Packaging plants dice 300 mm wafers on tape stretched over steel ring frames. They need a 12-inch wafer frame cassette: an open-fronted rack that an operator carries by hand between mounter, dicing saw and die bonder. There an elevator steps it slot by slot while a gripper draws frames out at the front.

Nothing may touch the wafer, or the tape inside the ring. Frames must stay in when a full cassette is tipped onto its open front, and behind the front edge at a 30° carrying tilt. The front closure must stay attached. Operators must see the top frame from above, under a cover that keeps dust off the wafers. A mapping beam looks through the rear, in a central strip 40 mm wide, at every slot. Full cassettes stack two high.

The elevator table has side guides for feet 389 mm wide, and blocks that locate the underside 131 and 358 mm behind the front, differing by up to 1.5 mm between tools. Cassettes are wiped with deionised water.

The maker has a general precision shop with turning, milling, grinding, sheet metal and welding. Moulders, foundries, extruders, spring makers and finishers are within reach.

| Need | Target or limit |
|---|---|
| Frames | 13; 400 mm outside, 380 over flats, 350 bore, 1.5 thick; 0.43 kg each with wafer |
| Slot floors above table | 32.7 mm, then every 10, within 0.2 |
| Frame at rest | centre 195 mm behind front; side play up to 2 mm each way |
| Frame offered low | up to 0.6 mm |
| Underside | one plane within 0.3 mm |
| Ready on the tool | within 435 wide × 430 deep × 220 mm high |
| Room to work the closure | 60 mm in front and beside |
| Closure force | up to 8 N |
| Empty mass | up to 7 kg |
| Lifting strength | 3 × full weight |
| Temperature | 15 to 60 °C |
| Volume and cost | 600 a year; up to 450 euros each, 5,000 euros of tooling |

The designer's answer:

**1. Two loads size the rack**

Thirteen frames weigh 13 × 0.43 = 5.6 kg, or 55 N. With a rack of 6.3 kg the hand lifts 11.9 kg, or 117 N. The other case is the cassette tipped on its open front, where the closure holds all 55 N.

**2. The slots are cut into two solid walls**

Each side wall is a comb milled from 15 mm 6063-T6 plate. Three alternatives lose:
- Moulded combs need a mould for a piece about 390 × 190 mm, which costs far more than 5,000 euros.
- Shelves of folded sheet put 26 joints between the table and the slot floors, which must lie within 0.2 mm.
- Steel is too heavy. A wall's section is about 1,640 mm², so at 387 mm long two steel walls weigh 10 kg. In aluminium they weigh 3.4 kg.

All slots are cut in one set-up. They are 8 mm high, which leaves 2 mm ribs. The roots stand 383 mm apart, so a centred frame has 1.5 mm of play a side. The rib tips stand 364.4 mm apart. A frame pushed fully to one side still rests 6.3 mm on the other rib, and the tips stay outside the 350 mm bore.

At the entry the rib corners are cut back 6 mm and the slots widen by 0.6 mm above and below, over 15 mm. Chamfers of 0.8 mm on the rib tips lift a frame that is offered low.

**3. The rim finds its own depth**

Two upright acetal strips, 12 × 16 × 140 mm, stand in the walls 295.5 mm behind the front. Their rounded edges meet the round rims on both sides, which centres the frame and sets its depth. A flat rear wall would set depth only. Acetal keeps metal from rubbing there.

**4. Cross members set the span**

Two bottom bars, 40 × 10 mm, and the bridge on top are all 372 mm long, and that length sets the slot span. The bars stand at 131 and 358 mm. Their M4 screws pass through slots that allow 2 mm of shift either way, to suit the table's blocks. The slots are only 4.3 mm high, so the bars stay close to level with the feet.

The rear cover is 2 mm 5052-H32 sheet, screwed to both walls to brace the rack against racking. Its 45 × 130 mm window passes the beam.

**5. Handles that vanish under the next cassette**

A fixed grip over the roof needs about 40 mm of finger room and an 8 mm rod above a 12 mm bridge. That makes about 239 mm, over the 220 mm limit, and blocks stacking. Side handles make the cassette about 490 mm wide.

Two U-shaped handles of 8 mm 304 rod therefore fold into the bridge, with their tops 2.5 mm below the walls' top edges. Raised, they lean together at 53° and form one grip, with 66 mm of room under it. Each pulls 58.5 / sin 53° = 73 N.
- Handle: 73 × 87 / 4 = 1,590 N mm over 50 mm³ gives 32 MPa.
- Bridge: its 3 mm floor is weakest beside the screw blocks. Taken alone, with clamped ends, it sees 58.5 × (126 × 246 / 372 − 18) = 3,820 N mm over 159 mm³, or 24 MPa.

**6. A closure that swings round the wall**

A full-width door needs some 390 mm of swing, and there is 60. A lift-out rod is a loose part. The choice is a C of 3 mm spring wire, pivoted in the front of the right wall.

- **Travel.** Parked, it lies in a groove inside the outline. Pressed down 4 mm, it leaves a 3 mm deep detent and swings 310° round a low nose of the wall. It sweeps 11.5 mm in front and 46.5 mm beside the cassette.
- **Locked position.** The upright stands 0.2 mm before all thirteen rims. The arms point 1° past the line to the frames' centre, so sliding frames push almost straight into the pivot and hold the lower arm on a stop pin.
- **Load.** The arms stand 50° off the fore-and-aft line, so 55 N becomes 55 / cos 50° = 86 N. With the upright taken as simply supported, and loaded over the frames' 121.5 mm, 86 × (157.5 / 4 − 121.5 / 8) = 2,080 N mm over 2.65 mm³ gives 785 MPa at most. That calls for spring-temper 301. A 2.5 mm wire would bow twice as far.
- **Pivot.** One 2.5 mm rod runs through both eyes, with a head above and a clip below, so the C can't spread. The upper eye loads it 13.4 mm above its bore: 43 × 13.4 / 1.53 = 380 MPa.
- **Spring.** The rate is 70,000 × 0.45⁴ / (8 × 3.55³ × 12) = 0.67 N/mm. Compressed by 4.7 mm it gives 3.1 N, and by 8.7 mm 5.8 N.

**7. A roof that can grow**

The roof is 5 mm smoked acrylic of an antistatic grade, in grooves of the walls. From 20 to 60 °C it outgrows the aluminium by 386 × 40 × 0.000047 = 0.7 mm across, and has 1.2 mm of play at the screw tips. Four screw tips stand in pockets of its edges without clamping it. A notch clears the latch's upper arm and opens over the ring, not the wafer.

**8. Making 600 a year**

- Walls: milled from both sides and the top, the right one also from below; rear holes drilled in a jig. The right wall's latch bore is gun-drilled.
- Bridge: milled from flat bar, with recesses wider than the cutter.
- Bars: sawn from extruded flat, ends milled in one set-up.
- Stops: milled strip. Roof: routed sheet.
- Rear cover: laser-cut, countersunk and folded.
- Handles: bent rod, cross-drilled in line.
- Latch bar: bent wire with flattened, drilled eyes. Rod: headed wire, grooved on the lathe. Spring: coiled.
- All aluminium is blasted and anodised black, 15 µm.
- Bought: M2.5 to M5 screws, 3 and 5 mm dowels, and a DIN 6799 clip.

**9. Assembly**

1. Press the stacking pins and the stop pin into the walls. Screw on the frame stops.
2. Put the spring in its well and hold it down. Lay the latch bar over the nose, push in the rod and fit the clip.
3. Lay the handles in the bridge and press in their pins.
4. On a flat table, screw the walls to the bars, then lower in the bridge and screw it.
5. Slide in the roof from the rear and seat its four screws.
6. Screw on the rear cover. Pass a frame through every slot and try the latch.

**10. Check against the brief**

| Target | Verdict |
|---|---|
| 13 frames, tape and wafer untouched | met; tips 5.7 mm outside the bore with the frame fully to one side |
| Slot floors | 32.7 and every 10 as drawn; 0.2 to be tested with a gauge |
| Centre at 195 | met; stops meet the rim within 0.1 mm |
| Side play | met, 1.5 mm |
| Offered low | 0.8 mm as drawn; 0.6 mm and a floor 0.2 mm high use all of it, so the floors' real error has to be measured before release |
| Feet, blocks | feet met, 389 mm; blocks not shown: bars shift 2 mm, but set for one tool they can be 1.5 mm off on the next, so the buyer must be asked what play the blocks leave |
| One plane | to be tested after assembly |
| Envelope | met, 394.4 × 389 × 197.5 mm with stacking pins |
| Closure room | met, 11.5 and 46.5 mm |
| Closure stays attached | met; a headed rod and its clip hold it to the wall |
| Closure force | 5.8 N from the spring; friction to be tested |
| Tipped on the front | missed, as the latch can rest unlocked; locked, to be tested: frames move an estimated 6 mm |
| 30° tilt | missed, as the latch can rest unlocked; locked, to be tested: an estimated 4 mm of the 5 available |
| Top frame visible, wafers covered | met; the bridge hides a strip 106 mm wide |
| Beam strip | met, 45 mm, from 31 to 161 mm high |
| Stacking | met; 5 mm pins in 6 mm sockets |
| Mass | met, 6.3 kg |
| Lifting | met; about 6 on the handle's yield |
| 15 to 60 °C | met for the roof's growth, 0.7 of 1.2 mm; missed for the stops, which outgrow the walls by 132 × 40 × 0.000087 = 0.46 mm between screws with 0.4 mm of play: one wall hole of each pair, with its counterbore, must become an upright slot |
| Deionised water | met; anodised aluminium, stainless steel, acetal and acrylic bear wiping with it |
| Cost, tooling | not costed; milled walls without moulds, paired bars, stops and handles, and standard hardware serve it; quotes for 600 a year must be held against 450 euros each and 5,000 euros of tooling |

Trade-offs I accept:
- The wall is 1.2 mm thick behind the parking groove.
- Alcohol crazes the roof, so it may be used on the metal only.

Still open:
- Fully tipped, the middle frames may stand about 1 mm out of the front. Afterwards they lean on the bar and must be pushed home before it is opened. Unless the buyer agrees that this counts as staying in, the upright must be made stiffer.
- Only friction and the wire's own stiffness steady the upper arm under load. How far the upright twists has to be worked out; if the arm can swing clear of the rims, it needs a stop of its own.

Above all, I don't accept this: let go short of its pin, the latch stays 3 mm low and is not locked, and at a tilt the frames can push it open and fall on the operator's feet. Before release, the latch must be changed so that it can't rest in front of the frames unlocked. The spring only lifts: 3 mm low, it presses the arm against the nose with 0.67 × 7.7 = 5.2 N, and friction keeps it there. What has to be worked out is a drive that overcomes this friction and turns the latch on to its pin, or back out of the frames' way, wherever it is let go, with no more than 8 N at the hand. The model doesn't have this change yet: it still has the latch that can rest there unlocked.

design.py (build123d, millimetres) builds the pieces and their assembly, and ends with product, the parts list, where each made piece names the folder of its shop programs. Its other words: bodies: what moves as one, the first standing still; joins: how the copies of a body hold; joints: a tree, each at 0 in the pose drawn; after: joints that move first; holds_by: the pair that keeps a setting, or hand, or load; stops: copies that meet at the end of a range; springs: their two ends; order: each copy with the way it comes from, and how far; show: about six seconds of the product at work; comes_out: pulls right out; prop: only held or worked on; carries: the load of its use; yearly: how many are made in a year; spec: the ratings, loads, sizes and flows of such a product; turn: leaves its place by turning.

FILE: design.py
"""12-inch wafer frame cassette, 13 slots, with a swing latch and two folding handles."""
from math import acos, asin, atan2, cos, degrees, radians, sin, tan
from build123d import *

# Body; y runs back from the open front
WIDTH, DEPTH, HEIGHT = 394.4, 387, 192.5
ROOT_SPAN, TIP_SPAN, FOOT_SPAN = 383, 364.4, 389  # frame slots 300 (SEMI film frame cassette)
INNER_SPAN = 372  # length of bridge and bars
SLOTS, PITCH, SLOT_W, FIRST_SLOT = 13, 10, 8, 32.7

# Side plates; x runs inward from the outer face
WALL, PLATE_T, BAND_T, REBATE = [(WIDTH - span) / 2 for span in (ROOT_SPAN, TIP_SPAN, INNER_SPAN, FOOT_SPAN)]
FOOT_H, LEDGE_Z = 15, 18.7
ROOT_R, RIB_CHAMFER = 0.5, 0.8
LEAD_IN, FLARE, FLARE_L = 6, 0.6, 15  # at the entry the ribs are cut back, and tapered on both sides to past that cut
GROOVE_Z, GROOVE_W, GROOVE_WALL = 168.5, 10.5, 3.5  # takes the top cover
EDGE_X = 7  # line of the pins and screws in the plate's edges
NOSE_L = 95  # low front part of the right plate
STACK_D, STACK_L, STACK_PROUD = 5, 12, 5
SOCKET_W, SOCKET_H, SOCKET_WALL = 6, 10, 4.2  # takes the stacking pin of the cassette below
PRESS = 0.02  # interference of the dowels

# Screws: clearance hole, counterbore, its depth; tap drills
SEAT = {3: (3.4, 6, 3.2), 4: (4.3, 8, 4.4), 5: (5.5, 9.5, 5.5)}  # M4: close, to keep the bars level with the feet
TAP_DRILL = {2.5: 2.05, 3: 2.5, 4: 3.3, 5: 4.2}
RUN_OUT = 3  # tap drill beyond the thread
BRIDGE_SCREW, BAR_SCREW, STOP_SCREW, COVER_SCREW, REAR_SCREW = (5, 16), (4, 12), (3, 10), (3, 16), (2.5, 8)  # lengths

# Film frame 300 (SEMI G74), lying in the fifth slot from the top
FRAME_D, FRAME_FLATS, FRAME_BORE, FRAME_T = 400, 380, 350, 1.5
NOTCH_X, NOTCH_Y, NOTCH_R = 86, 170.4, 1.6
FRAME_Y, FRAME_Z = 195, FIRST_SLOT + (SLOTS - 5) * PITCH

# Frame stops
STOP_W, STOP_D, STOP_H, STOP_R = 12, 16, 140, 2  # section
STOP_Y, STOP_Z, STOP_SCREWS, STOP_THREAD = 295.5, 92.5, 132, 9
STOP_SEAT_W = STOP_W + 0.2

# Bottom bars
BAR_W, BAR_T, BAR_R, BAR_SCREWS, BAR_THREAD = 40, 10, 1, 30, 10
BAR_YS, BAR_SHIFT = (131, 358), 4  # the screws sit in slots, to suit the tool's table

# Bridge; sizes from its middle and its underside
BRIDGE_W, BRIDGE_T, BRIDGE_FLOOR, BRIDGE_WALL = 106, 12, 3, 3.5
BRIDGE_Y, BRIDGE_Z, BRIDGE_SCREWS, BRIDGE_THREAD = 177, GROOVE_Z + GROOVE_W, 58, 12
ISLAND_L, ISLAND_W, BLOCK_L, BLOCK_R = 280, 19, 18, 2
TAIL_SLOT = (20, 10)  # floor openings for the handles' tails

# Handles
ROD_D, HANDLE_W, HANDLE_REACH, HANDLE_BEND, HANDLE_TAIL = 8, 87, 94, 12, 6
HINGE_X, HINGE_Z, HANDLE_CHAMFER = 60, BRIDGE_FLOOR + ROD_D / 2, 0.5
HINGE_PIN_D, HINGE_PIN_L, HINGE_HOLE = 3, 24, 3.2  # length and play
HINGE_BORE_L = (BRIDGE_W - BRIDGE_SCREWS + ISLAND_W) / 2  # through wall and island, so that a pin can be driven out

# Top cover
COVER_W, COVER_L, COVER_T, COVER_NOTCH_X, COVER_R, COVER_NOTCH_R = 386, 385.5, 5, 141, 2, 5
PEG_LEFT_Y, PEG_RIGHT_Y, PEG_REAR_Y = 20, 105, 377  # screws that seat in the plates; their tips stand in pockets of the cover
POCKET_W, POCKET_D, POCKET_GAP = 4.2, 3, 0.5  # open to the edge, as the sheet grows with heat; the tips stay off the floors
PEG_Z = GROOVE_Z + COVER_T - POCKET_D + POCKET_GAP + COVER_SCREW[1]  # the heads' seats

# Rear cover
REAR_T = 2
REAR_H, REAR_Z, EAR_H, EAR_R = 161, 96, 146, 2
LIP_W, LIP_L, LIP_R = 362, 12, 2
WINDOW = (45, 130, 5)
REAR_SCREWS, REAR_HOLE, REAR_SINK, REAR_THREAD = 136, 2.9, 5.6, 7.5

# Latch: a C of wire, sprung upward into detents under the nose; pressed down, it swings round the nose
WIRE_D, ARM = 3, 48
WIRE_BEND = 6
STROKE = 4  # until the upper arm lands on the nose
PIVOT_X, PIVOT_Y = 3, 38  # from the right plate's outer face and front
PARK_W, PARK_D, PARK_R, PARK_FROM = 6, PIVOT_X + WIRE_D / 2, 3, 69  # parking groove; along the lower arm it begins at PARK_FROM
EYE_L, EYE_T, EYE_W, EYE_BLEND, EYE_HOLE = 6, 0.4 * WIRE_D, 1.96 * WIRE_D, 1.2 * WIRE_D, 2.6
DETENT_W, DETENT_D, EYE_POCKET, LOCK_W = 3.4, 3, 14, 7.5  # under the nose; the locked detent also takes the stop pin
LUG_Y, LUG_L, LUG_R = 48, 16, 2.5  # here the nose keeps its full thickness, for a long catching flank
LATCH_Z, EYE_TOP = FOOT_H + DETENT_D - WIRE_D / 2, GROOVE_Z + STROKE + WIRE_D  # lower arm's axis; upper arm's top
LATCH_H = EYE_TOP - WIRE_D / 2 - LATCH_Z
# Locked, the lower arm lies on the stop pin and points just past the frames' centre, so that sliding frames push into the pivot
PAST_CENTRE = 1
LOCKED = 360 + PAST_CENTRE - degrees(atan2(WIDTH / 2 - PIVOT_X, FRAME_Y - PIVOT_Y))
LOCK_PIN_D, LOCK_PIN_L, LOCK_PIN_ARM, LOCK_PIN_Z = 3, 16, 15, FOOT_H - STROKE  # it also meets the arm held down
LOCK_PIN_DEPTH = LOCK_PIN_Z + LOCK_PIN_L + 1 - FOOT_H

# Latch rod: one pivot through the plate, loose in both eyes; head and clip keep the frames from spreading the C
PIVOT_D, PIVOT_BORE, HEAD_D, HEAD_T = 2.5, 2.7, 4, 0.8  # bore and head
CLIP_GROOVE, CLIP_D, CLIP_T, CLIP_MOUTH, CLIP_PLAY, CLIP_LAND = 1.9, 4.5, 0.5, 1.6, 0.05, 1  # DIN 6799
CLIP_Z = LATCH_Z - WIRE_D / 2 - CLIP_T
PIVOT_L = EYE_TOP - CLIP_Z + CLIP_LAND

# Latch spring: about 3 N at rest, 6 N pressed
SPRING_D, SPRING_WIRE = 4, 0.45
SPRING_COILS, SPRING_FREE, WELL_D, WELL_DEPTH = 12, 17.5, 4.3, 7  # it stands in a well in the nose
SPRING_Z = GROOVE_Z - WELL_DEPTH
SPRING_L = EYE_TOP - EYE_T - SPRING_Z

CORNER = (Align.MIN, Align.MIN)
STANDING = (Align.CENTER, Align.CENTER, Align.MIN)
HANGING = (Align.CENTER, Align.CENTER, Align.MAX)


def pair(middle, apart):
    return middle - apart / 2, middle + apart / 2


def beside_arm(along, aside):
    """A place from the pivot: along the locked arm, and aside toward the ribs."""
    a = radians(LOCKED)
    return along * sin(a) + aside * cos(a), along * cos(a) - aside * sin(a)


LOCK_PIN = beside_arm(LOCK_PIN_ARM, (WIRE_D + LOCK_PIN_D) / 2)


def facing(normal, *points):
    """Places on a face with this outward normal, for holes."""
    return Locations(*[Plane(point, z_dir=normal) for point in points])


def tapped_hole(d, depth):
    Hole(d / 2, depth)
    Hole(TAP_DRILL[d] / 2, depth + RUN_OUT)


def screw_seat(d):
    hole, bore, depth = SEAT[d]
    CounterBoreHole(hole / 2, bore / 2, depth, PLATE_T)


def side_plate(peg_y):
    """What both plates share, left-handed."""
    with BuildPart() as plate:
        with BuildSketch(Plane.XZ) as section:
            Rectangle(BAND_T, HEIGHT, align=CORNER)
            with Locations((0, LEDGE_Z)):
                Rectangle(PLATE_T, GROOVE_Z - LEDGE_Z, align=CORNER)
            Rectangle(REBATE, FOOT_H, align=CORNER, mode=Mode.SUBTRACT)
            with Locations((GROOVE_WALL, GROOVE_Z)):
                Rectangle(PLATE_T, GROOVE_W, align=CORNER, mode=Mode.SUBTRACT)
            with Locations(*[(WALL, FIRST_SLOT + i * PITCH) for i in range(SLOTS)]):
                RectangleRounded(PLATE_T, SLOT_W, ROOT_R, align=CORNER, mode=Mode.SUBTRACT)
            chamfer(section.vertices().group_by(Axis.X)[-1].sort_by(Axis.Y)[1:-1], RIB_CHAMFER)
        extrude(amount=-DEPTH)
        with BuildPart(mode=Mode.PRIVATE) as mouth:
            for y, flare in ((0, FLARE), (FLARE_L, 0)):
                with BuildSketch(Plane.XZ.offset(-y)):
                    RectangleRounded(PLATE_T, SLOT_W + 2 * flare, ROOT_R, align=(Align.MIN, Align.CENTER))
            loft()
        with Locations(*[(WALL, 0, FIRST_SLOT + SLOT_W / 2 + i * PITCH) for i in range(SLOTS)]):
            add(mouth.part, mode=Mode.SUBTRACT)
        with BuildSketch():  # lead-in of the ribs
            Polygon((PLATE_T - LEAD_IN, 0), (PLATE_T, 0), (PLATE_T, LEAD_IN), align=None)
        extrude(amount=GROOVE_Z, mode=Mode.SUBTRACT)
        with Locations((WALL, STOP_Y, 0)):  # seat of the frame stop
            Box(PLATE_T, STOP_SEAT_W, GROOVE_Z, align=(Align.MIN, Align.CENTER, Align.MIN), mode=Mode.SUBTRACT)
        with BuildSketch(Plane.YZ.offset(SOCKET_WALL)):
            with Locations((FRAME_Y, 0)):
                SlotOverall(2 * SOCKET_H, SOCKET_W, rotation=90)
        extrude(amount=PLATE_T, mode=Mode.SUBTRACT)
        hole, bore, depth = SEAT[4]
        for width, reach in ((hole, BAND_T), (bore, REBATE + depth)):
            with BuildSketch(Plane.YZ):
                with Locations(*[(y, BAR_T / 2) for bar in BAR_YS for y in pair(bar, BAR_SCREWS)]):
                    SlotCenterToCenter(BAR_SHIFT, width)
            extrude(amount=reach, mode=Mode.SUBTRACT)
        with facing((-1, 0, 0), *[(0, y, BRIDGE_Z + BRIDGE_T / 2) for y in pair(BRIDGE_Y, BRIDGE_SCREWS)]):
            screw_seat(5)
        with facing((-1, 0, 0), *[(0, STOP_Y, z) for z in pair(STOP_Z, STOP_SCREWS)]):
            screw_seat(3)
        with facing((0, 1, 0), *[(EDGE_X, DEPTH, z) for z in pair(REAR_Z, REAR_SCREWS)]):
            tapped_hole(2.5, REAR_THREAD)
        with Locations((EDGE_X, peg_y, HEIGHT), (EDGE_X, PEG_REAR_Y, HEIGHT)):
            CounterBoreHole(3 / 2, SEAT[3][1] / 2, HEIGHT - PEG_Z, HEIGHT - GROOVE_Z - COVER_T)
        with Locations((EDGE_X, FRAME_Y, HEIGHT)):
            Hole((STACK_D - PRESS) / 2, STACK_L - STACK_PROUD + 1)
    return plate.part


def make_left_plate():
    return side_plate(PEG_LEFT_Y)


def make_right_plate():
    blank = side_plate(PEG_RIGHT_Y).mirror(Plane.YZ)
    with BuildPart() as plate:
        add(blank)
        with BuildSketch(Plane.YZ):  # the nose, round which the latch swings
            Rectangle(NOSE_L, FOOT_H, align=CORNER)
            with Locations((0, GROOVE_Z)):
                Rectangle(NOSE_L, HEIGHT - GROOVE_Z, align=CORNER)
        extrude(amount=-PLATE_T, mode=Mode.SUBTRACT)
        with BuildSketch(Plane.YZ) as parking:  # groove for the upright and both bends
            (front, rear), low = pair(PIVOT_Y + ARM, PARK_W), FOOT_H + DETENT_D
            Polygon((PARK_FROM, 0), (rear, 0), (rear, HEIGHT), (PARK_FROM, HEIGHT), (PARK_FROM, GROOVE_Z),
                    (front, GROOVE_Z), (front, low), (PARK_FROM, low), align=None)
            fillet(parking.vertices(), PARK_R)
        extrude(amount=-PARK_D, mode=Mode.SUBTRACT)
        with BuildSketch(Plane.YZ.offset(-BAND_T)):  # lug, with round roots
            with Locations((LUG_Y, FOOT_H)):
                Rectangle(LUG_L + 2 * LUG_R, LEDGE_Z - FOOT_H, align=(Align.CENTER, Align.MIN))
            with Locations(*[(y, LEDGE_Z) for y in pair(LUG_Y, 2 * LUG_L)]):
                RectangleRounded(LUG_L, FOOT_H, LUG_R, align=(Align.CENTER, Align.MAX), mode=Mode.SUBTRACT)
        extrude(amount=BAND_T - PLATE_T)
        with BuildSketch(Plane((-PIVOT_X, PIVOT_Y, FOOT_H))):  # detents, parked and locked
            Circle(EYE_POCKET / 2)
            Rectangle(DETENT_W, ARM, align=(Align.CENTER, Align.MIN))
            with Locations(beside_arm(0, -DETENT_W / 2)):
                Rectangle(LOCK_W, ARM, rotation=-LOCKED, align=CORNER)
        extrude(amount=DETENT_D, mode=Mode.SUBTRACT)
        with facing((0, 0, -1), (LOCK_PIN[0] - PIVOT_X, LOCK_PIN[1] + PIVOT_Y, FOOT_H)):
            Hole((LOCK_PIN_D - PRESS) / 2, LOCK_PIN_DEPTH)
        with Locations((-PIVOT_X, PIVOT_Y, GROOVE_Z)):
            CounterBoreHole(PIVOT_BORE / 2, WELL_D / 2, WELL_DEPTH)
    return plate.part


def make_bridge():
    with BuildPart() as bridge:
        Box(INNER_SPAN, BRIDGE_W, BRIDGE_T, align=STANDING)
        with BuildSketch(Plane.XY.offset(BRIDGE_FLOOR)):  # recess round two islands and four screw blocks
            Rectangle(INNER_SPAN, BRIDGE_W - 2 * BRIDGE_WALL)
            with GridLocations(0, BRIDGE_SCREWS, 1, 2):
                RectangleRounded(ISLAND_L, ISLAND_W, BLOCK_R, mode=Mode.SUBTRACT)
            with GridLocations(INNER_SPAN, BRIDGE_SCREWS, 2, 2):
                RectangleRounded(2 * BLOCK_L, ISLAND_W, BLOCK_R, mode=Mode.SUBTRACT)
        extrude(amount=BRIDGE_T, mode=Mode.SUBTRACT)
        with BuildSketch():
            with GridLocations(2 * HINGE_X, HANDLE_W, 2, 2):
                SlotOverall(*TAIL_SLOT)
        extrude(amount=BRIDGE_FLOOR, mode=Mode.SUBTRACT)
        for s in (-1, 1):
            with facing((s, 0, 0), *[(s * INNER_SPAN / 2, y, BRIDGE_T / 2) for y in pair(0, BRIDGE_SCREWS)]):
                tapped_hole(5, BRIDGE_THREAD)
            with facing((0, s, 0), *[(x, s * BRIDGE_W / 2, HINGE_Z) for x in (-HINGE_X, HINGE_X)]):
                Hole((HINGE_PIN_D - PRESS) / 2, HINGE_BORE_L)
    return bridge.part


def make_bottom_bar():
    with BuildPart() as bar:
        with BuildSketch(Plane.YZ):
            RectangleRounded(BAR_W, BAR_T, BAR_R)
        extrude(amount=INNER_SPAN / 2, both=True)
        for s in (-1, 1):
            with facing((s, 0, 0), *[(s * INNER_SPAN / 2, y, 0) for y in pair(0, BAR_SCREWS)]):
                tapped_hole(4, BAR_THREAD)
    return bar.part


def make_frame_stop():
    """Its back lies on x = 0; the frames meet a rounded edge."""
    with BuildPart() as stop:
        Box(STOP_D, STOP_W, STOP_H, align=(Align.MIN, Align.CENTER, Align.CENTER))
        fillet(stop.edges().filter_by(Axis.Z).group_by(Axis.X)[-1], STOP_R)
        with facing((-1, 0, 0), *[(0, 0, z) for z in pair(0, STOP_SCREWS)]):
            tapped_hole(3, STOP_THREAD)
    return stop.part


def make_top_cover():
    with BuildPart() as cover:
        with BuildSketch() as outline:
            Rectangle(COVER_W, COVER_L, align=(Align.CENTER, Align.MIN))
            with Locations((COVER_NOTCH_X, -NOSE_L)):  # room for the latch's upper arm
                RectangleRounded(COVER_W, 2 * NOSE_L, COVER_NOTCH_R, align=CORNER, mode=Mode.SUBTRACT)
            fillet(outline.vertices().group_by(Axis.Y)[0].sort_by(Axis.X)[-1], COVER_R)
        extrude(amount=COVER_T)
        with BuildSketch(Plane.XY.offset(COVER_T)):  # pockets for the screws' tips
            with Locations(*[(COVER_W / 2 if x > 0 else -COVER_W / 2, y) for x, y in PEGS]):
                SlotCenterToCenter(COVER_W - 2 * EDGE_LINE, POCKET_W)
        extrude(amount=-POCKET_D, mode=Mode.SUBTRACT)
    return cover.part


def make_rear_cover():
    """Its inner face lies on y = 0; the lips point forward."""
    with BuildPart() as cover:
        with BuildSketch(Plane.YZ) as section:
            with Locations((REAR_T, 0)):
                Rectangle(LIP_L, REAR_H, align=(Align.MAX, Align.CENTER))
            fillet(section.vertices().group_by(Axis.X)[-1], LIP_R + REAR_T)
            RectangleRounded(2 * LIP_L, REAR_H - 2 * REAR_T, LIP_R, align=(Align.MAX, Align.CENTER), mode=Mode.SUBTRACT)
        extrude(amount=LIP_W / 2, both=True)
        with BuildSketch(Plane.XZ):  # ears, which lie on the plates' rear edges
            RectangleRounded(WIDTH, EAR_H, EAR_R)
        extrude(amount=-REAR_T)
        with BuildSketch(Plane.XZ):
            RectangleRounded(*WINDOW)
        extrude(amount=-REAR_T, mode=Mode.SUBTRACT)
        with facing((0, 1, 0), *[(x, REAR_T, z) for x in pair(0, WIDTH - 2 * EDGE_X) for z in pair(0, REAR_SCREWS)]):
            CounterSinkHole(REAR_HOLE / 2, REAR_SINK / 2, REAR_T, 90)
    return cover.part


def make_handle():
    """Hinged about y; it lies toward +x."""
    w = HANDLE_W / 2
    with BuildPart() as handle:
        with BuildLine() as path:
            FilletPolyline((-HANDLE_TAIL, -w), (HANDLE_REACH, -w), (HANDLE_REACH, w), (-HANDLE_TAIL, w), radius=HANDLE_BEND)
        with BuildSketch(Plane.YZ.offset(-HANDLE_TAIL)):
            with Locations((-w, 0)):
                Circle(ROD_D / 2)
        sweep(path=path.line)
        chamfer(handle.edges().group_by(Axis.X)[0], HANDLE_CHAMFER)
        with facing((0, 1, 0), (0, 0, 0)):
            Hole(HINGE_HOLE / 2)
    return handle.part


def make_latch_bar():
    """Pivoted about z; the arms point to +y, and their eyes are flush with their outer sides."""
    round_from = EYE_L / 2 + EYE_BLEND
    with BuildPart() as bar:
        with BuildLine(Plane.YZ) as path:
            FilletPolyline((round_from, 0), (ARM, 0), (ARM, LATCH_H), (round_from, LATCH_H), radius=WIRE_BEND)
        with BuildSketch(Plane.XZ.offset(-round_from)):
            Circle(WIRE_D / 2)
        sweep(path=path.line)
        for z, outward in ((0, -1), (LATCH_H, 1)):
            eye_z = z + outward * (WIRE_D - EYE_T) / 2
            with BuildSketch(Plane.XZ.offset(-round_from)):
                with Locations((0, z)):
                    Circle(WIRE_D / 2)
            with BuildSketch(Plane.XZ.offset(-EYE_L / 2)):
                with Locations((0, eye_z)):
                    Rectangle(EYE_W, EYE_T)
            loft()
            with Locations((0, 0, eye_z)):
                Box(EYE_W, EYE_L, EYE_T)
        Hole(EYE_HOLE / 2)
    return bar.part


def make_latch_rod():
    """Its head stands on z = 0."""
    with BuildPart() as rod:
        Cylinder(PIVOT_D / 2, PIVOT_L, align=HANGING)
        chamfer(rod.edges().sort_by(Axis.Z)[0], PIVOT_D / 10)
        Cylinder(HEAD_D / 2, HEAD_T, align=STANDING)
        with BuildSketch(Plane.XY.offset(CLIP_LAND - PIVOT_L)):
            Circle(PIVOT_D)
            Circle(CLIP_GROOVE / 2, mode=Mode.SUBTRACT)
        extrude(amount=CLIP_T + CLIP_PLAY, mode=Mode.SUBTRACT)
    return rod.part


def make_latch_clip():
    """Open toward -x."""
    with BuildPart() as clip:
        Cylinder(CLIP_D / 2, CLIP_T, align=STANDING)
        Hole(CLIP_GROOVE / 2)
        Box(CLIP_D, CLIP_MOUTH, CLIP_T, align=(Align.MAX, Align.CENTER, Align.MIN), mode=Mode.SUBTRACT)
    return clip.part


def make_latch_spring():
    with BuildPart() as spring:
        Cylinder(SPRING_D / 2, SPRING_L, align=STANDING)
        Hole(SPRING_D / 2 - SPRING_WIRE)
    return spring.part


def make_film_frame():
    with BuildPart() as frame:
        with BuildSketch():
            Circle(FRAME_D / 2)
            Rectangle(FRAME_FLATS, FRAME_FLATS, mode=Mode.INTERSECT)
            Circle(FRAME_BORE / 2, mode=Mode.SUBTRACT)
            deep = FRAME_D / 2 - NOTCH_Y
            flank = deep * tan(radians(30))
            with BuildSketch(mode=Mode.SUBTRACT) as notches:  # 120 degrees on the left, 60 on the right
                with Locations((-NOTCH_X, -NOTCH_Y)):
                    Polygon((0, 0), (-deep, 0), (flank, -deep), align=None)
                with Locations((NOTCH_X, -NOTCH_Y)):
                    Polygon((0, 0), (-flank, -deep), (flank, -deep), align=None)
                fillet([v for v in notches.vertices() if abs(abs(v.X) - NOTCH_X) < 1], NOTCH_R)
        extrude(amount=FRAME_T)
    return frame.part


def make_cap_screw(d, length):
    head, key = {3: (5.5, 2.5), 4: (7, 3), 5: (8.5, 4)}[d]
    with BuildPart() as screw:
        Cylinder(head / 2, d, align=STANDING)
        chamfer(screw.edges().sort_by(Axis.Z)[-1], d / 10)
        Cylinder(d / 2, length, align=HANGING)
        with BuildSketch(Plane.XY.offset(d)):
            RegularPolygon(key / 2, 6, major_radius=False)
        extrude(amount=-0.55 * d, mode=Mode.SUBTRACT)
    return screw.part


def make_rear_screw():
    (d, length), key = REAR_SCREW, 1.5
    with BuildPart() as screw:
        Cone(d / 2, REAR_SINK / 2, (REAR_SINK - d) / 2, align=HANGING)
        Cylinder(d / 2, length, align=HANGING)
        with BuildSketch():
            RegularPolygon(key / 2, 6, major_radius=False)
        extrude(amount=-1.1, mode=Mode.SUBTRACT)
    return screw.part


def make_dowel(d, length):
    with BuildPart() as dowel:
        Cylinder(d / 2, length, align=STANDING)
        chamfer(dowel.edges().filter_by(GeomType.CIRCLE), d / 10)
    return dowel.part


SIDES = (-1, 1)
EDGE_LINE = WIDTH / 2 - EDGE_X
PIVOT = (WIDTH / 2 - PIVOT_X, PIVOT_Y)
PEGS = [(-EDGE_LINE, PEG_LEFT_Y), (-EDGE_LINE, PEG_REAR_Y), (EDGE_LINE, PEG_RIGHT_Y), (EDGE_LINE, PEG_REAR_Y)]


def from_side(s, inset, y, z):
    """Place of a screw that goes in through the left (-1) or the right (1) plate."""
    return Location((s * (WIDTH / 2 - inset), y, z), (0, s * 90, 0))


if __name__ == "__main__":
    bar, stop, handle = make_bottom_bar(), make_frame_stop(), make_handle()
    bridge_screw, bar_screw, stop_screw, cover_screw = [make_cap_screw(*size) for size in (BRIDGE_SCREW, BAR_SCREW, STOP_SCREW, COVER_SCREW)]
    rear_screw = make_rear_screw()
    stacking_pin, handle_pin = make_dowel(STACK_D, STACK_L), make_dowel(HINGE_PIN_D, HINGE_PIN_L)
    assembly = Compound(children=[
        Location((-WIDTH / 2, 0, 0)) * make_left_plate(),  # Left plate-1
        Location((WIDTH / 2, 0, 0)) * make_right_plate(),  # Right plate-1
        Location((0, BRIDGE_Y, BRIDGE_Z)) * make_bridge(),  # Bridge-1
        *[Location((0, y, BAR_T / 2)) * bar for y in BAR_YS],  # Bottom bar
        *[Location((s * ROOT_SPAN / 2, STOP_Y, STOP_Z), (0, 0, 90 + s * 90)) * stop for s in SIDES],  # Frame stop
        Location((0, 0, GROOVE_Z)) * make_top_cover(),  # Top cover-1
        Location((0, DEPTH, REAR_Z)) * make_rear_cover(),  # Rear cover-1
        *[Location((s * HINGE_X, BRIDGE_Y, BRIDGE_Z + HINGE_Z), (0, 0, 90 - s * 90)) * handle for s in SIDES],  # Handle
        *[Location((s * HINGE_X, BRIDGE_Y + t * BRIDGE_W / 2, BRIDGE_Z + HINGE_Z), (t * 90, 0, 0)) * handle_pin for t in SIDES for s in SIDES],  # Handle pin
        *[Location((s * EDGE_LINE, FRAME_Y, HEIGHT + STACK_PROUD - STACK_L)) * stacking_pin for s in SIDES],  # Stacking pin
        Location((*PIVOT, LATCH_Z)) * make_latch_bar(),  # Latch bar-1
        Location((*PIVOT, EYE_TOP)) * make_latch_rod(),  # Latch rod-1
        Location((*PIVOT, CLIP_Z)) * make_latch_clip(),  # Latch clip-1
        Location((*PIVOT, SPRING_Z)) * make_latch_spring(),  # Latch spring-1
        Location(PIVOT) * Location((*LOCK_PIN, LOCK_PIN_Z)) * make_dowel(LOCK_PIN_D, LOCK_PIN_L),  # Stop pin-1
        *[from_side(s, SEAT[5][2], y, BRIDGE_Z + BRIDGE_T / 2) * bridge_screw for s in SIDES for y in pair(BRIDGE_Y, BRIDGE_SCREWS)],  # Bridge screw
        *[from_side(s, REBATE + SEAT[4][2], y, BAR_T / 2) * bar_screw for s in SIDES for middle in BAR_YS for y in pair(middle, BAR_SCREWS)],  # Bar screw
        *[from_side(s, SEAT[3][2], STOP_Y, z) * stop_screw for s in SIDES for z in pair(STOP_Z, STOP_SCREWS)],  # Stop screw
        *[Location((x, y, PEG_Z)) * cover_screw for x, y in PEGS],  # Cover screw
        *[Location((s * EDGE_LINE, DEPTH + REAR_T, z), (-90, 0, 0)) * rear_screw for s in SIDES for z in pair(REAR_Z, REAR_SCREWS)],  # Rear screw
        Location((0, FRAME_Y, FRAME_Z)) * make_film_frame(),  # Film frame-1
    ])


def put(name, numbers, way, travel):
    return {"put": [f"{name}-{n}" for n in numbers], "from": way, "travel": travel}


def made(folder, material, finish, **more):
    return {"folder": folder, "material": material, "finish": finish, **more}


def bought(standard, d, length):
    return {"bought": f"{standard}{d}x{length}", "material": "stainless steel 304", "finish": "stainless steel"}


ALLOY, ANODISED, STAINLESS = "aluminium 6063-T6", "#1e1e22 anodised aluminium", "stainless steel 304"
SPRING_TEMPER = "stainless spring steel 301"  # the latch bears all frames when the cassette is tipped
LEFT, RIGHT, FRONT, REAR, UP, DOWN = [-1, 0, 0], [1, 0, 0], [0, -1, 0], [0, 1, 0], [0, 0, 1], [0, 0, -1]
HANDLES_MEET = 180 - degrees(acos((HINGE_X - ROD_D / 2) / HANDLE_REACH))
HANDLE_OVER = 180 - degrees(asin((BRIDGE_T - HINGE_Z + ROD_D / 2) / HANDLE_REACH))  # alone, it lands on the islands
FRAME_LOAD = 55  # N: thirteen frames with wafers
LATCH_LOAD = FRAME_LOAD / cos(radians(LOCKED))  # N along the arms, with the open front tipped down

product = {
    "name": "12-inch wafer frame cassette, 13 slots",
    "yearly": 600,
    "pieces": {
        "Left plate": made("left_plate", ALLOY, ANODISED),
        "Right plate": made("right_plate", ALLOY, ANODISED),
        "Bridge": made("bridge", ALLOY, ANODISED),
        "Bottom bar": made("bottom_bar", ALLOY, ANODISED),
        "Frame stop": made("frame_stop", "acetal (POM)", "black plastic"),
        "Top cover": made("top_cover", "acrylic", "smoked clear"),  # antistatic grade
        "Rear cover": made("rear_cover", "aluminium 5052-H32", ANODISED),
        "Handle": made("handle", STAINLESS, "stainless steel"),
        "Latch bar": made("latch_bar", SPRING_TEMPER, "stainless steel"),
        "Latch rod": made("latch_rod", SPRING_TEMPER, "stainless steel"),
        "Latch spring": made("latch_spring", SPRING_TEMPER, "stainless steel"),
        "Latch clip": {"bought": f"DIN6799 {CLIP_GROOVE}", "material": SPRING_TEMPER, "finish": "stainless steel"},
        "Film frame": {"bought": "film frame 300, 400 x 380 x 1.5", "material": "stainless steel 420", "finish": "stainless steel", "grams": 300, "prop": True},
        "Handle pin": bought("ISO2338 ", HINGE_PIN_D, HINGE_PIN_L),
        "Stacking pin": bought("ISO2338 ", STACK_D, STACK_L),
        "Stop pin": bought("ISO2338 ", LOCK_PIN_D, LOCK_PIN_L),
        "Bridge screw": bought("ISO4762 M", *BRIDGE_SCREW),
        "Bar screw": bought("ISO4762 M", *BAR_SCREW),
        "Stop screw": bought("ISO4762 M", *STOP_SCREW),
        "Cover screw": bought("ISO4762 M", *COVER_SCREW),
        "Rear screw": bought("ISO10642 M", *REAR_SCREW),
    },
    "bodies": {"rack": [], "left handle": ["Handle-1"], "right handle": ["Handle-2"],
               "latch": ["Latch bar-1", "Latch rod-1", "Latch clip-1"], "film frame": ["Film frame-1"]},
    "joins": [*[[f"Handle pin-{n}", "Bridge-1", "press"] for n in (1, 2, 3, 4)],
              ["Stacking pin-1", "Left plate-1", "press"], ["Stacking pin-2", "Right plate-1", "press"],
              ["Stop pin-1", "Right plate-1", "press"], ["Latch clip-1", "Latch rod-1", "snap"]],
    "joints": [
        *[{"name": name, "type": "hinge", "on": "rack", "moves": name, "at": [s * HINGE_X, BRIDGE_Y, BRIDGE_Z + HINGE_Z],
           "axis": [0, -s, 0], "range": [0, HANDLE_OVER], "holds_by": "hand"} for s, name in zip(SIDES, ("left handle", "right handle"))],
        {"name": "latch", "type": "turn-slide", "on": "rack", "moves": "latch", "at": [*PIVOT, GROOVE_Z], "axis": DOWN,
         "range": {"slide": [0, STROKE], "turn": [0, LOCKED]}, "after": {"latch.slide": STROKE},
         # it rises into a detent at each end of its swing; let go clear of the nose, it rises until its eye meets the pocket
         "holds_by": ["Latch bar-1", "Right plate-1"]},
        {"name": "draw", "type": "slide", "on": "rack", "moves": "film frame", "at": [0, FRAME_Y, FRAME_Z], "axis": FRONT,
         "range": [0, FRAME_Y + FRAME_FLATS / 2], "comes_out": True},
    ],
    "stops": [*[{"joint": name, "at": at, "between": [copy, "Bridge-1"]}
                for name, copy in (("left handle", "Handle-1"), ("right handle", "Handle-2")) for at in (0, HANDLE_OVER)],
              {"joint": "latch.slide", "at": 0, "between": ["Latch bar-1", "Right plate-1"]},
              {"joint": "latch.slide", "at": STROKE, "between": ["Latch bar-1", "Right plate-1"]},
              {"joint": "latch.turn", "at": 0, "between": ["Latch bar-1", "Right plate-1"]},
              {"joint": "latch.turn", "at": LOCKED, "between": ["Latch bar-1", "Stop pin-1"]},
              {"joint": "draw", "at": 0, "between": ["Film frame-1", "Frame stop-1"]}],
    "springs": [{"copy": "Latch spring-1", "from": ["rack", [*PIVOT, SPRING_Z]], "to": ["latch", [*PIVOT, SPRING_Z + SPRING_L]]}],
    "order": [
        {"group": "right wall", "steps": [
            {"put": ["Right plate-1"]}, put("Stacking pin", [2], UP, 15), put("Stop pin", [1], DOWN, 20),
            put("Frame stop", [2], LEFT, 20), put("Stop screw", [3, 4], RIGHT, 20),
            put("Latch spring", [1], UP, 20),
            {"put": ["Latch bar-1"], "path": [[0, 0, -STROKE], [20, 0, 0]]},  # the spring is held down in its well meanwhile
            put("Latch rod", [1], UP, PIVOT_L + 10), put("Latch clip", [1], RIGHT, 10)]},
        {"group": "left wall", "steps": [
            {"put": ["Left plate-1"]}, put("Stacking pin", [1], UP, 15),
            put("Frame stop", [1], RIGHT, 20), put("Stop screw", [1, 2], LEFT, 20)]},
        {"group": "bridge", "steps": [
            {"put": ["Bridge-1"]}, put("Handle", [1, 2], UP, 20),
            put("Handle pin", [1, 2], FRONT, 30), put("Handle pin", [3, 4], REAR, 30)]},
        {"put": ["Bottom bar-1", "Bottom bar-2"]},
        {"put": ["@left wall"], "from": LEFT, "travel": 30}, put("Bar screw", [1, 2, 3, 4], LEFT, 25),
        {"put": ["@right wall"], "from": RIGHT, "travel": 30}, put("Bar screw", [5, 6, 7, 8], RIGHT, 25),
        {"put": ["@bridge"], "from": UP, "travel": 30},
        put("Bridge screw", [1, 2], LEFT, 30), put("Bridge screw", [3, 4], RIGHT, 30),
        put("Top cover", [1], REAR, DEPTH + 10), put("Cover screw", [1, 2, 3, 4], UP, 25),
        put("Rear cover", [1], REAR, 25), put("Rear screw", [1, 2, 3, 4], REAR, 15),
        put("Film frame", [1], FRONT, FRAME_D),
    ],
    "show": [{"move": {"draw": 150}, "seconds": 1}, {"move": {"draw": 0}, "seconds": 1},
             {"move": {"latch.slide": STROKE}, "seconds": 0.4}, {"move": {"latch.turn": LOCKED}, "seconds": 1.8},
             {"move": {"latch.slide": 0}, "seconds": 0.4},
             {"move": {"left handle": HANDLES_MEET, "right handle": HANDLES_MEET}, "seconds": 1.4}],
    "carries": [{"on": ["Left plate-1", "Right plate-1"], "newtons": FRAME_LOAD}],  # on the ribs; the handles lift this and the rack
    "spec": {"size": [WIDTH, DEPTH + REAR_T, HEIGHT + STACK_PROUD], "wafer": 300, "range_c": [15, 60], "grams": 6300,  # heat and empty mass
             "loads": [{"on": "Latch bar-1", "newtons": LATCH_LOAD, "way": FRONT, "at": [PIVOT[0], PIVOT_Y + ARM, LATCH_Z + LATCH_H / 2]}],
             "mates": [["Right plate-1", "frame slots 300", [0, FRAME_Y, FRAME_Z], UP], ["Film frame-1", "film frame 300"],
                       ["Bottom bar-1", "cassette table"], ["Stacking pin-1", "foot socket of a second cassette"]]},
}
